# Desktop rack for 4U of 19-inch equipment

**Who and why**
- Small offices, home studios and workshops have a few switches, patch panels or audio units and no cabinet.
- They want an open two-post rack that stands on a desk, with the panels tilted slightly up towards a seated user.

**Must fit**
- EIA-310 equipment, 4U: panels 482.6 mm wide, hole columns 465.1 ±1.6 mm apart, at least 450 mm clear between the posts.
- Standard cage nuts in 9.5 ±0.13 mm square holes.
- Cable ties and small accessories behind the panels, the latter on the same cage nuts.
- One M5 ring lug that earths all the metal of the frame.

**Targets**
- Load: 42 kg of units up to 250 mm deep, held by their front ears. No lasting bend at 1.5 times that load.
- Desk space: at most 330 mm deep and 270 mm high.
- Mass: at most 1.8 kg without the equipment's own screws, for the parcel rate.
- Ships flat: no piece longer than 550 mm or thicker than 40 mm.
- Stands on a 10° slope: empty, full, or with shallow patch panels only.
- One person builds it in 15 minutes with one cross-head screwdriver.
- Any unit comes out to the front without moving its neighbours.

**Environment**
- Dry rooms, 5 to 40 °C. It must not slide on or mark a lacquered desk. Black.

**Volume and cost**
- 3,000 a year.
- Ex-works cost 14 euros; one-off tooling at most 8,000 euros.

**Who makes it**
- A general metalwork contractor with laser cutting, punching, presses, folding, tube work, welding, machining, plating and painting. Outside suppliers offer castings, extrusions, plastic and rubber mouldings, turned parts and standard hardware.

## Design

## What 42 kg on two posts means

The units hang by their ears, so their weight pulls the posts backwards. A unit 250 mm deep has its centre of gravity about 125 mm behind the panel. Each post carries 42 × 9.81 / 2 = 206 N and 206 × 0.125 = 26 N m of bending.

Three other needs shape the frame: the 1.8 kg limit, flat packing, and hole columns that stay 465.1 mm apart although the customer does the assembly.

## Choosing the frame

| Question | Option | Result |
|---|---|---|
| Sides | Full sheet cheeks, 288 × 240 × 1.5 mm | 0.81 kg each; with a crossbar 2.0 kg. Too heavy |
| | **Post on a low base bracket** | 1.69 kg for the whole frame |
| Base | Welded U | About 75 mm thick in the carton; the limit is 40 |
| | **Two brackets and a front crossbar, screwed** | Thickest piece 30 mm, longest 498 mm |
| Second bar | At the rear | Adds about 0.4 kg, to 2.08 kg. Too heavy |
| | The same bar on top | Also 2.08 kg, and about 290 mm high. Too heavy and too high |
| | **None** | Open above and behind |
| Lean | 10° | The rear of a 250 mm deep lowest unit drops to 15 mm above the desk, 3 mm over the base's inner edge |
| | **5°** | The same corner stays 38 mm above the desk |

At 5° the rear of the top unit lies 269 mm behind the posts' lower front edge. The brackets run to 288 mm, so no unit overhangs the base.

## A post that is more than an angle

A plain angle, 24 mm across the front and 37 mm deep, would carry the load at about 57 MPa. It gives no place for accessories and no good seat on the base. I add a 12 mm step inward and a rear flange, which makes the post 57 mm deep. At the weakest section, through square holes and cable-tie slots, the section modulus is about 950 mm³: 25,750 / 950 = 27 MPa. The section is also about three times as stiff as the angle. The rear flange carries 12 more square holes.

The posts are 2 mm S235, and the front flange beside the top ear screw sets that gauge. With 42 kg in one 4U unit I estimate a local peak there of about 210 MPa in 1.5 mm sheet, so 315 MPa at 1.5 times the load, above the yield of 235. In 2 mm sheet it is 315 × (1.5 / 2)² = 177 MPa, for 0.12 kg more. Brackets and crossbar are 1.5 mm; with all five pieces at 2 mm the steel alone would weigh about 2.0 kg. Aluminium would save mass that the brief doesn't ask for, at a higher price.

## Stopping the post from falling backwards

The post stands inside the bracket. Its step and rear flange reach down to the sole as a heel, and the end of the bracket's top lip props the back of the step, 75 mm above the bracket's underside. To tip further, the post has to turn about that lip and slip under two M5 side screws, 25 and 65 mm away. The moment there is 206 × (0.136 − 0.043) = 19 N m, so each screw's joint must hold about 19 / 0.090 = 210 N by friction. The bracket holes are 5.8 mm, because sole and lip place the post and the screws only clamp it.

## Keeping the columns 465.1 mm apart

The crossbar lies on the front of the posts, below the first unit. Its top flange fits between them as a spacer: 450.2 mm bare, 450.4 mm coated. The customer presses the posts against its ends and tightens two screws at each end.

The screw holes are 5.3 mm, so a screw has 0.15 mm of play to each side. The lower screw sits 37 mm below the flange and the top equipment hole 173 mm above it: 0.15 × 173 / 37 = 0.7 mm a post, or ±1.4 mm over both. Holes of 5.5 mm would give ±2.3 mm and miss the standard. So does the thinnest M5 thread in a 5.3 mm hole: at 4.83 mm it gives ±2.2 mm. The crossbar therefore needs a second stop for each post, low down, which isn't in the model yet. The opening is 452 mm, which leaves 450.4 mm after coat and play, or 449.5 mm with the thinnest thread. The price is a strip of only 1.75 mm between each front square hole and the opening. It is narrower than the sheet is thick and a punch would bend it, so the posts are laser cut.

## One screwdriver and one earth

Eight M5 × 12 screws hold the frame. Their nuts are clinched into the posts, so there is nothing to hold from behind. A toothed washer under each head bites a land kept free of powder and bonds bracket or crossbar to post through screw and nut. The earth lug goes between two more washers under a ninth such screw, in a clinch nut in the right post's rear flange, behind the crossbar. A stud would need an 8 mm spanner for its nut. The flange stands 10 mm inside the bracket, so the screw's end stays 1 mm clear of it. This screw goes in after the post stands in its bracket, as its end would catch on the lip.

## Feet that stay on

Glued pads can shear off when the rack is dragged. Each foot is a rubber pad with a hollow, barbed stem pushed up through a 7 mm hole in the sole. A nylon pin then fills the stem so that the barb can't fold back. The feet sit 19 and 274 mm behind the posts' lower front edge, the front pair as far forward as the sole allows. With four 1 kg patch panels and nothing else, the common centre of gravity is then about 30 mm behind the front feet's tipping edge. With these feet 7 mm further back it would be 23 mm, and the rack would tip at about 10°; as placed, it tips at 10° × 30 / 23 = 13°.

A front foot carries about 115 N at the rating. I expect that to squash it by about 0.5 mm, so the pin's head sits 1 mm above the tread, clear of the desk.

## Making 3,000 a year

Press dies for five long steel pieces would use up the tooling budget. Laser cutting, punching and folding need no dedicated dies, and the left and right pieces share their design.

| Piece | Material | Process | What it asks of the shape |
|---|---|---|---|
| Posts | S235, 2 mm | Laser, press, press brake, powder coat | All holes from one datum; ticks stamped and nuts pressed into the flat blank; a step wide enough for the die |
| Base brackets | S235, 1.5 mm | Turret punch, press brake, powder coat | Relief slots where lip and sole begin |
| Crossbar | S235, 1.5 mm | The same | Relief slots at the flange ends; both hole pairs punched in one clamping |
| Feet | EPDM, 70 Shore A | Compression moulding | A barb that folds inward to leave the mould |
| Foot pins | PA6 | Injection moulding | Parting through the axis |

Bought: 9 screws, 9 clinch nuts and 10 toothed washers.

## Order of assembly

1. The factory stamps the ticks and presses the nuts into the post blanks, then folds and coats them. Threads and earth lands are masked.
2. Push the feet into the brackets and lock them with their pins.
3. Stand each post on its sole, lean it on the lip and fit the side screws.
4. Fit the crossbar, press the posts in against its flange on a flat desk, and tighten all eight screws. Fix the earth lead with the ninth, its lug between the last two toothed washers.
5. Mount the equipment from the bottom up.

## Check against the brief

| Target | Verdict |
|---|---|
| Columns 465.1 ±1.6 mm | Missed at worst: ±1.4 from the play of full 5 mm screws, but ±2.2 with the thinnest, even if the posts are pressed against the flange. The second stop is to be designed, then tested |
| Opening 450 mm | 450.4 after coat and screw play, but 449.5 with the thinnest screws: missed at worst, for the same reason |
| Square holes 9.5 ±0.13 mm | Met in nominal size: 9.46 with 0.07 mm of coat on each face, and still 9.40 with 0.10 mm. Above the lower limit of 9.37 that leaves the laser an error of 0.09 or only 0.03 mm, which is less than it holds. The cut size must grow: 9.67 mm would leave at least 0.10 either way, to be tested |
| Cable ties and accessories | Met: slots and rear square holes, of which the bracket's lip blocks the second from below |
| One earth point | Met in layout; resistance to be tested |
| 42 kg, no lasting bend at 1.5 times | Not shown yet. The post's section has ample reserve: 27 × 1.5 = 41 MPa. With at most 10.5 kg per U I estimate that the front flange beside the top ear screw sees 177 MPa at 1.5 times with a 4U unit and 199 MPa with 1U units, under the yield of 235; this local stress has to be worked out and tested |
| 330 mm deep, 270 mm high | Met: 293 and 242 |
| 1.8 kg | Met: 1.69 |
| Pieces within 550 and 40 mm | Met: 498 and 30 |
| 10° slope | Empty and full: met, about 46° and 42°. Shallow panels only: about 13° by my estimate, to be tested |
| 15 minutes, one screwdriver | One screwdriver: met, for the earth lead too. Time to be tested |
| Units out to the front | Met: nothing stands before them |
| Panels tilted up; black | Met: 5°; all black but the white unit ticks |
| No sliding or marking | To be tested |
| Dry rooms, 5 to 40 °C | Met: powder coat suits steel indoors, and EPDM and PA6 both stand 80 °C |
| 14 euros, 8,000 euros tooling | Not costed; quotes are needed before release. Cut and folded sheet, no welding, only two small moulds and a stamp for the ticks serve it |

Weak spots, all three still open:

- **Ear screws.** The top screw's lever is 171 mm in a 4U unit, 83 mm in a 2U and 38 mm in a 1U. All 42 kg in one 2U unit would still take the front flange above yield at 1.5 times the load: 177 × 171 / 83 = 365 MPa. That unit, 42 kg in 88 × 450 × 250 mm, would weigh over 4 kg a litre, but the brief doesn't rule it out. The buyer must be asked whether the instructions may have the load spread, at most 42 / 4 = 10.5 kg per U; if not, the front flange must be thicker or stiffened. A 1U unit of 10.5 kg then gives 177 × 171 / (4 × 38) = 199 MPa. The test must show that the flange keeps its shape.
- **Shallow panels.** The estimated 13° is only 3° more than the slope, and the sole leaves no room to move the front feet further. If the test falls short, the crossbar's bottom flange must make way for a longer sole.
- **Side joints.** They hold by friction, so loose screws let the posts settle back. At 1.5 times the load each must hold 1.5 × 210 = 315 N. The torque for that has to be worked out; if a hand screwdriver can't give it, the bracket needs a positive stop.

design.py (build123d, millimetres) builds the pieces and their assembly, and ends with product, the parts list, where each made piece names the folder of its shop programs. Its other words: joins: how the copies of a body hold; order: each copy with the way it comes from, and how far; carries: the load of its use; yearly: how many are made in a year; spec: the ratings, loads, sizes and flows of such a product.

FILE: design.py
"""4U desktop two-post open rack: two leaning posts, two base brackets and a crossbar."""
from math import cos, radians, sin, tan

from build123d import *


# Sheet
T = 1.5  # gauge of brackets and crossbar
POST_T = 2  # gauge of the posts, for the front flange beside the ear screws
BEND_R = 1.5
BEND = BEND_R + T  # outside radius
CORNER_R = 4
LIP_CORNER_R = 2  # free corners of the narrow flanges
RELIEF_W = 1.5  # slot where a flange ends
RELIEF_DEPTH = 4  # from the flange's outer face
COAT = 0.07  # powder, on each face

# EIA-310 19 inch rack face, with square holes for M5 or M6 cage nuts
UNITS = 4
U = 44.45
U_HOLES = (6.35, 22.225, 38.1)
COLUMNS = 465.1
OPENING = 452  # 450 stays clear with the coat and the play of the crossbar's screws
SQUARE = 9.6  # 9.5 when coated

# Post: depths count from its front face, heights from the lower end of that face
LEAN = 5
POSTS_W = 499  # over both webs
POST_H = 231
POST_RISE = 7  # above the bracket's underside
FRONT_W = (POSTS_W - OPENING) / 2
PAD_W = 24.25  # the front flange behind the crossbar, whose top flange butts against it
WEB_D = 37
STEP_W = 12
POST_D = 57
HEEL_IN = 4  # from here inward, step and rear flange reach down to the sole
COLUMN_IN = (POSTS_W - COLUMNS) / 2
REAR_COLUMN_D = 50
FIRST_U = 47.5
SQUARE_HS = [FIRST_U + n * U + h for n in range(UNITS) for h in U_HOLES]
TICK_L, TICK_W, TICK_DEPTH = 6, 1, 0.2  # stamped; the white that fills them after coating is left off
TICK_IN = 7.5
TICK_HS = [FIRST_U + (n + 1) * U for n in range(UNITS)]
SLOT_L, SLOT_W = 26, 8
SLOT_PITCH = 15
SLOTS = [(WEB_D / 2 + k * SLOT_PITCH / 2, FIRST_U + n * U) for n in (1, 3) for k in (-1, 1)]
FRONT_SCREW_HS = (FIRST_U - U + U_HOLES[0], FIRST_U - U + U_HOLES[2])
SIDE_SCREWS = [(WEB_D / 2, h) for h in (9, 54)]
EARTH = (48, 31.5)  # screw for the earth lead, in the right post's rear flange, which stands clear of the bracket

# Base bracket: lengths count from the post's lower front edge, heights from the underside
BRACKET_L = 288
BRACKET_H = 75
SOLE_W = 30
LIP_W = 7
SOLE_START = 11  # behind the crossbar's bottom flange
# the top lip begins at the back of the post's step, and props it against the equipment's overhang
LIP_START = WEB_D / cos(radians(LEAN)) + (BRACKET_H - POST_RISE) * tan(radians(LEAN))
LIP_END = BRACKET_L - (BRACKET_H - 2 * RELIEF_DEPTH) * tan(radians(LEAN))  # the tail slants as much as the nose, but the other way
NOSE_LOW, NOSE_TOP = 1.5, 74.5
NOSE_BACK = 1.5  # the slanted front edge lies so far behind the post's face
FOOT_YS = (19, 274)  # the front pair as far forward as the sole allows, against tipping with shallow panels
FOOT_IN = 11  # from the outer face
FOOT_HOLE_D = 7
BRACKET_HOLE_D = 5.8  # ISO 273 coarse, as sole and lip place the post

# Crossbar: heights count from its underside
BAR_L = 498
BAR_H = 53
BAR_FLANGE = 10
TOP_FLANGE_L = POSTS_W - 2 * PAD_W - 4 * COAT  # coated, it is the spacer between the posts
BOTTOM_FLANGE_L = 482
EAR_RISE = 1  # the ends stop so far above the underside
BAR_GAP = 0.5  # under the first unit
BAR_DROP = BAR_H + BAR_GAP - FIRST_U  # below the post's end
BAR_HOLE_D = 5.3  # ISO 273 fine, to keep the posts upright
BAR_HOLES = [(side * COLUMNS / 2, BAR_DROP + h) for side in (-1, 1) for h in FRONT_SCREW_HS]

# ISO 7045 M5 x 12 screw, M5 self-clinching nut
THREAD = 5
SCREW_L, HEAD_D, HEAD_H, HEAD_R = 12, 9.5, 3.7, 2.2
CROSS_L, CROSS_W, CROSS_DEPTH = 4.9, 1, 2.4
CLINCH_D, CLINCH_SHANK = 6.4, 0.9
NUT_D, NUT_H = 8.7, 2

# Bonding: DIN 6798 A toothed washers M5 on bare lands
WASHER_BORE, WASHER_D, WASHER_T = 5.3, 10, 0.6

# Foot, of 70 Shore A, and its locking pin
FOOT_D, TREAD_D, FOOT_H = 16, 15, 5
EDGE_R = 0.8
STEM_D, STEM_H, STEM_TIP_D = 6.8, 3.4, 6.6
BARB_D, BARB_RAMP, BARB_LAND = 7.8, 0.3, 0.3  # its ramp draws the pad up to the coated sole
RECESS_D, RECESS_H = 5.8, 2  # keeps the pin's head off the desk when the foot is squashed
PIN_D = 3.4
PIN_HEAD_D, PIN_HEAD_H = 5.5, 1
BULB_D, BULB_RAMP, BULB_CONE = 4, 0.6, 2
SOCKET_D = BULB_D - 0.2  # the bulb spreads the barb
PIN_TIP_D, PIN_STROKE = 1.8, 3.2  # pushed down flush with the stem, the tip leaves the barb room to fold


def on_bracket(depth, height):
    """A place on the leaning post, as length and height on the bracket."""
    c, s = cos(radians(LEAN)), sin(radians(LEAN))
    return depth * c + height * s, POST_RISE + height * c - depth * s


def nose_y(height):
    """The bracket's front edge, parallel to the post."""
    y, z = on_bracket(NOSE_BACK, 0)
    return y + (height - z) * tan(radians(LEAN))


BRACKET_HOLES = [on_bracket(*place) for place in SIDE_SCREWS]


def folded(*middle, gauge=T):
    """Section of bent sheet, from the corners of its middle line."""
    with BuildSketch() as section:
        with BuildLine():
            FilletPolyline(*middle, radius=BEND_R + gauge / 2)
        trace(line_width=gauge)
    return section.sketch


def make_right_post(earthed=True):
    """Origin: the lower end, where front face and outer face meet."""
    m = POST_T / 2
    rear = (m - STEP_W, WEB_D - m), (m - STEP_W, POST_D)
    section = folded((-PAD_W, m), (-m, m), (-m, WEB_D - m), *rear, gauge=POST_T)
    heel = folded((-HEEL_IN, WEB_D - m), *rear, gauge=POST_T)
    with BuildPart() as post:
        extrude(section, POST_H, dir=(0, 0, 1))
        # heel, cut level with the sole
        extrude(heel, POST_RISE, dir=(0, 0, -1))
        split(bisect_by=Plane.XY.rotated((LEAN, 0, 0)).offset(T - POST_RISE))
        # above the crossbar the front flange steps back to the opening
        with BuildSketch(Plane.XZ):
            with Locations((-FRONT_W, FIRST_U)):
                Rectangle(PAD_W - FRONT_W, POST_H, align=(Align.MAX, Align.MIN))
        extrude(amount=-POST_T, mode=Mode.SUBTRACT)
        front_corners = post.edges().filter_by(Axis.Y).filter_by_position(Axis.X, -PAD_W - m, m - FRONT_W).sort_by(Axis.Z)
        rear_corners = post.edges().filter_by(Axis.X).group_by(Axis.Y)[-1]
        fillet([front_corners[0], front_corners[-1], *rear_corners], CORNER_R)
        # front flange: cage nut holes, and clinch nut holes for the crossbar
        with BuildSketch(Plane.XZ):
            with Locations([(-COLUMN_IN, h) for h in SQUARE_HS]):
                Rectangle(SQUARE, SQUARE)
            with Locations([(-COLUMN_IN, h) for h in FRONT_SCREW_HS]):
                Circle(CLINCH_D / 2)
        extrude(amount=-POST_T, mode=Mode.SUBTRACT)
        # a stamped tick at the top of each unit
        with BuildSketch(Plane.XZ):
            with Locations([(-TICK_IN, h) for h in TICK_HS]):
                Rectangle(TICK_L, TICK_W)
        extrude(amount=-TICK_DEPTH, mode=Mode.SUBTRACT)
        # web: cable tie slots and clinch nut holes; rear flange: cage nut holes, and the earth's clinch nut hole
        with BuildSketch(Plane.YZ):
            with Locations(SLOTS):
                SlotOverall(SLOT_L, SLOT_W, rotation=90)
            with Locations(SIDE_SCREWS):
                Circle(CLINCH_D / 2)
            if earthed:
                with Locations(EARTH):
                    Circle(CLINCH_D / 2)
            with Locations([(REAR_COLUMN_D, h) for h in SQUARE_HS]):
                Rectangle(SQUARE, SQUARE)
        extrude(amount=-STEP_W, mode=Mode.SUBTRACT)
    return post.part


def make_left_post():
    with BuildPart() as post:
        add(make_right_post(earthed=False))
        mirror(about=Plane.YZ, mode=Mode.REPLACE)
    return post.part


def make_right_bracket():
    """Origin: on outer face and underside, level with the post's lower front edge."""
    m, low, high = T / 2, RELIEF_DEPTH, BRACKET_H - RELIEF_DEPTH
    sole = folded((-m, low), (-m, m), (m - SOLE_W, m), (m - SOLE_W, LIP_W))
    lip = folded((-m, high), (-m, BRACKET_H - m), (-LIP_W, BRACKET_H - m))
    with BuildPart() as bracket:
        # web, with a nose that leans with the post
        with BuildSketch(Plane.YZ) as web:
            Polygon((nose_y(NOSE_LOW), NOSE_LOW), (SOLE_START, NOSE_LOW), (SOLE_START, low), (BRACKET_L, low),
                    (LIP_END, high), (LIP_START, high), (LIP_START, NOSE_TOP), (nose_y(NOSE_TOP), NOSE_TOP), align=None)
            fillet(web.vertices().group_by(Axis.Y)[-1].sort_by(Axis.X)[0], CORNER_R)
            fillet(web.vertices().sort_by(Axis.X)[0], LIP_CORNER_R)
            with Locations((SOLE_START - RELIEF_W / 2, 0), (LIP_START - RELIEF_W / 2, BRACKET_H)):
                SlotOverall(2 * RELIEF_DEPTH, RELIEF_W, rotation=90, mode=Mode.SUBTRACT)
            with Locations(BRACKET_HOLES):
                Circle(BRACKET_HOLE_D / 2, mode=Mode.SUBTRACT)
        extrude(amount=-T)
        # sole with its turned-up edge, and top lip
        for section, start, end in ((sole, SOLE_START, BRACKET_L), (lip, LIP_START, LIP_END)):
            extrude(Plane.XZ.offset(-start) * section, end - start, dir=(0, 1, 0))
        edge_corners = bracket.edges().filter_by(Axis.X).filter_by_position(Axis.Z, LIP_W - m, LIP_W + m)
        lip_corners = bracket.edges().filter_by(Axis.Z).filter_by_position(Axis.X, -LIP_W - m, m - LIP_W)
        fillet([*edge_corners, lip_corners.sort_by(Axis.Y)[-1]], LIP_CORNER_R)
        # holes for the feet
        with BuildSketch():
            with Locations([(-FOOT_IN, y) for y in FOOT_YS]):
                Circle(FOOT_HOLE_D / 2)
        extrude(amount=T, mode=Mode.SUBTRACT)
    return bracket.part


def make_left_bracket():
    with BuildPart() as bracket:
        add(make_right_bracket())
        mirror(about=Plane.YZ, mode=Mode.REPLACE)
    return bracket.part


def make_crossbar():
    """Origin: the middle of the edge where front face and underside meet."""
    m = T / 2
    bottom = folded((m, RELIEF_DEPTH), (m, m), (BAR_FLANGE, m))
    top = folded((m, BAR_H - RELIEF_DEPTH), (m, BAR_H - m), (BAR_FLANGE, BAR_H - m))
    with BuildPart() as bar:
        # face, notched and relieved for the two flanges
        with BuildSketch(Plane.XZ):
            with Locations((0, (BAR_H + EAR_RISE) / 2)):
                RectangleRounded(BAR_L, BAR_H - EAR_RISE, CORNER_R)
            for length, height in ((BOTTOM_FLANGE_L, 0), (TOP_FLANGE_L, BAR_H)):
                with Locations((0, height)):
                    Rectangle(length, 2 * BEND, mode=Mode.SUBTRACT)
                    with GridLocations(length + RELIEF_W, 0, 2, 1):
                        SlotOverall(2 * RELIEF_DEPTH, RELIEF_W, rotation=90, mode=Mode.SUBTRACT)
            with Locations(BAR_HOLES):
                Circle(BAR_HOLE_D / 2, mode=Mode.SUBTRACT)
        extrude(amount=-T)
        for section, length in ((bottom, BOTTOM_FLANGE_L), (top, TOP_FLANGE_L)):
            extrude(Plane.YZ * section, length / 2, both=True)
        fillet(bar.edges().filter_by(Axis.Z).group_by(Axis.Y)[-1], LIP_CORNER_R)
    return bar.part


def make_foot():
    """Origin: the shoulder under the sole. The hollow stem's barb folds inward until the pin's bulb fills it."""
    with BuildPart() as foot:
        with BuildSketch(Plane.XZ) as profile:
            Polygon((RECESS_D / 2, -FOOT_H), (TREAD_D / 2, -FOOT_H), (FOOT_D / 2, 0), (STEM_D / 2, 0),
                    (STEM_D / 2, T), (BARB_D / 2, T + BARB_RAMP), (BARB_D / 2, T + BARB_RAMP + BARB_LAND),
                    (STEM_TIP_D / 2, STEM_H), (SOCKET_D / 2, STEM_H), (SOCKET_D / 2, T + BULB_RAMP), (PIN_D / 2, T),
                    (PIN_D / 2, RECESS_H - FOOT_H), (RECESS_D / 2, RECESS_H - FOOT_H), align=None)
            fillet(profile.vertices().group_by(Axis.Y)[0].sort_by(Axis.X)[-1], EDGE_R)
        revolve()
    return foot.part


def make_foot_pin():
    """Origin: the face of the head that seats in the foot. Its bulb latches just above the sole."""
    pad = FOOT_H - RECESS_H
    bulb, tip = pad + T + BULB_RAMP, pad + STEM_H + PIN_STROKE
    with BuildPart() as pin:
        with BuildSketch(Plane.XZ):
            Polygon((0, -PIN_HEAD_H), (PIN_HEAD_D / 2, -PIN_HEAD_H), (PIN_HEAD_D / 2, 0), (PIN_D / 2, 0),
                    (PIN_D / 2, pad + T), (BULB_D / 2, bulb), (BULB_D / 2, bulb + BARB_LAND),
                    (PIN_TIP_D / 2, bulb + BARB_LAND + BULB_CONE), (PIN_TIP_D / 2, tip), (0, tip), align=None)
        revolve()
    return pin.part


def make_screw():
    """ISO 7045 pan head screw with a cross recess."""
    with BuildPart() as screw:
        Cylinder(HEAD_D / 2, HEAD_H, align=(Align.CENTER, Align.CENTER, Align.MIN))
        fillet(screw.edges().sort_by(Axis.Z)[-1], HEAD_R)
        Cylinder(THREAD / 2, SCREW_L, align=(Align.CENTER, Align.CENTER, Align.MAX))
        with BuildSketch(Plane.XY.offset(HEAD_H)):
            Rectangle(CROSS_L, CROSS_W)
            Rectangle(CROSS_W, CROSS_L)
        extrude(amount=-CROSS_DEPTH, mode=Mode.SUBTRACT)
    return screw.part


def make_clinch_nut():
    with BuildPart() as nut:
        Cylinder(NUT_D / 2, NUT_H, align=(Align.CENTER, Align.CENTER, Align.MIN))
        Cylinder(CLINCH_D / 2, CLINCH_SHANK, align=(Align.CENTER, Align.CENTER, Align.MAX))
        Hole(THREAD / 2)
    return nut.part


def make_toothed_washer():
    """As tightened, with its teeth pressed flat."""
    with BuildPart() as washer:
        Cylinder(WASHER_D / 2, WASHER_T, align=(Align.CENTER, Align.CENTER, Align.MIN))
        Hole(WASHER_BORE / 2)
    return washer.part


if __name__ == "__main__":
    screw, nut, washer = make_screw(), make_clinch_nut(), make_toothed_washer()
    foot, pin = make_foot(), make_foot_pin()
    leaning = Location((0, 0, FOOT_H + POST_RISE), (-LEAN, 0, 0))
    front = [leaning * Location((side * COLUMNS / 2, 0, h), (90, 0, 0)) for side in (-1, 1) for h in FRONT_SCREW_HS]
    sides = [leaning * Location((side * POSTS_W / 2, d, h), (0, side * 90, 0)) for side in (-1, 1) for d, h in SIDE_SCREWS]
    earth = leaning * Location((POSTS_W / 2 - STEP_W, *EARTH), (0, -90, 0))
    feet = [Pos(side * (POSTS_W / 2 + T - FOOT_IN), y, FOOT_H) for side in (-1, 1) for y in FOOT_YS]
    assembly = Compound(children=[
        Pos(-POSTS_W / 2 - T, 0, FOOT_H) * make_left_bracket(),  # Left bracket-1
        Pos(POSTS_W / 2 + T, 0, FOOT_H) * make_right_bracket(),  # Right bracket-1
        leaning * Pos(-POSTS_W / 2, 0, 0) * make_left_post(),  # Left post-1
        leaning * Pos(POSTS_W / 2, 0, 0) * make_right_post(),  # Right post-1
        leaning * Pos(0, -T, -BAR_DROP) * make_crossbar(),  # Crossbar-1
        *[place * Location((0, 0, -POST_T), (180, 0, 0)) * nut for place in sides + front + [earth]],  # Clinch nut
        *[place * Pos(0, 0, T) * washer for place in sides + front],  # Toothed washer
        *[place * Pos(0, 0, T + WASHER_T) * screw for place in sides + front],  # Screw
        *[earth * Pos(0, 0, n * WASHER_T) * washer for n in (0, 1)],  # Toothed washer
        earth * Pos(0, 0, 2 * WASHER_T) * screw,  # Screw-9
        *[place * foot for place in feet],  # Foot
        *[place * Pos(0, 0, RECESS_H - FOOT_H) * pin for place in feet],  # Foot pin
    ])


def copies(name, *numbers):
    return [f"{name}-{n}" for n in numbers]


RATED_KG = 42
RATED_N = round(RATED_KG * 9.81)
LOAD_Y, LOAD_Z = 140, 140  # centre of gravity of four units of equipment
STEEL = {"material": "mild steel S235", "finish": "#2c2d35 paint"}  # black powder coat
FORWARD = [0, -cos(radians(LEAN)), sin(radians(LEAN))]
REARWARD = [-v for v in FORWARD]
UP, DOWN, LEFT, RIGHT = [0, 0, 1], [0, 0, -1], [-1, 0, 0], [1, 0, 0]

product = {
    "name": "4U desktop two-post open rack",
    "yearly": 3000,
    # the kit's 16 loose M6 cage nuts, screws and washers for the equipment are left out
    "pieces": {
        "Left bracket": {"folder": "left_bracket", **STEEL},
        "Right bracket": {"folder": "right_bracket", **STEEL},
        "Left post": {"folder": "left_post", **STEEL},
        "Right post": {"folder": "right_post", **STEEL},
        "Crossbar": {"folder": "crossbar", **STEEL},
        "Foot": {"folder": "foot", "material": "rubber EPDM", "finish": "black rubber"},
        "Foot pin": {"folder": "foot_pin", "material": "PA6", "finish": "black plastic"},
        "Screw": {"bought": "ISO7045 M5x12", "finish": "blackened steel"},
        "Clinch nut": {"bought": "CLINCH M5", "finish": "blackened steel"},
        # eight screws bond brackets and crossbar to the posts; the earth lead's lug goes between the ninth's two washers
        "Toothed washer": {"bought": "toothed lock washer DIN 6798 A 5.3, black zinc plated", "material": "spring steel",
                           "finish": "blackened steel"},
    },
    "joins": [
        # clinched: the sheet flows into a groove in the nut's shank, which is drawn plain
        *[[copy, "Left post-1", "press"] for copy in copies("Clinch nut", 1, 2, 5, 6)],
        *[[copy, "Right post-1", "press"] for copy in copies("Clinch nut", 3, 4, 7, 8, 9)],
        *[[copy, "Left bracket-1", "snap"] for copy in copies("Foot", 1, 2)],
        *[[copy, "Right bracket-1", "snap"] for copy in copies("Foot", 3, 4)],
        *[[f"Foot pin-{n}", f"Foot-{n}", "snap"] for n in (1, 2, 3, 4)],
    ],
    "order": [
        # nuts are pressed into the bare flat blank, open to any anvil; bends and coat follow
        {"group": "left post", "steps": [
            {"put": ["Left post-1"]},
            {"put": copies("Clinch nut", 1, 2), "from": RIGHT, "travel": 30},
            {"put": copies("Clinch nut", 5, 6), "from": REARWARD, "travel": 10}]},
        {"group": "right post", "steps": [
            {"put": ["Right post-1"]},
            {"put": copies("Clinch nut", 3, 4), "from": LEFT, "travel": 30},
            {"put": copies("Clinch nut", 7, 8), "from": REARWARD, "travel": 10},
            {"put": ["Clinch nut-9"], "from": RIGHT, "travel": 15}]},
        {"group": "left side", "steps": [
            {"put": ["Left bracket-1"]},
            {"put": copies("Foot", 1, 2), "from": DOWN, "travel": 15},
            {"put": copies("Foot pin", 1, 2), "from": DOWN, "travel": 20},
            {"put": ["@left post"], "from": UP, "travel": 90},
            {"put": copies("Toothed washer", 1, 2), "from": LEFT, "travel": 20},
            {"put": copies("Screw", 1, 2), "from": LEFT, "travel": 20}]},
        {"group": "right side", "steps": [
            {"put": ["Right bracket-1"]},
            {"put": copies("Foot", 3, 4), "from": DOWN, "travel": 15},
            {"put": copies("Foot pin", 3, 4), "from": DOWN, "travel": 20},
            {"put": ["@right post"], "from": UP, "travel": 90},
            {"put": copies("Toothed washer", 3, 4), "from": RIGHT, "travel": 20},
            {"put": copies("Screw", 3, 4), "from": RIGHT, "travel": 20}]},
        {"put": ["@left side"]},
        {"put": ["Crossbar-1"], "from": FORWARD, "travel": 30},
        {"put": copies("Toothed washer", 5, 6), "from": FORWARD, "travel": 20},
        {"put": copies("Screw", 5, 6), "from": FORWARD, "travel": 20},
        {"put": ["@right side"], "from": REARWARD, "travel": 30},
        {"put": copies("Toothed washer", 7, 8), "from": FORWARD, "travel": 20},
        {"put": copies("Screw", 7, 8), "from": FORWARD, "travel": 20},
        # the earth screw comes last, as its end would catch on the bracket's lip
        {"put": ["Toothed washer-9"], "from": LEFT, "travel": 30},
        {"put": ["Toothed washer-10"], "from": LEFT, "travel": 30},
        {"put": ["Screw-9"], "from": LEFT, "travel": 30},
    ],
    "carries": [{"on": ["Left post-1", "Right post-1"], "newtons": RATED_N}],
    "spec": {
        "mates": [["Left post-1", "rack 19 posts"]],
        "rated_kg": RATED_KG,
        "size": [511, 293, 242],  # over screw heads and feet
        "grams": 1690,
        "loads": [{"on": post, "newtons": RATED_N / 2, "way": DOWN, "at": [side * COLUMNS / 2, LOAD_Y, LOAD_Z]}
                  for post, side in (("Left post-1", -1), ("Right post-1", 1))],
    },
}
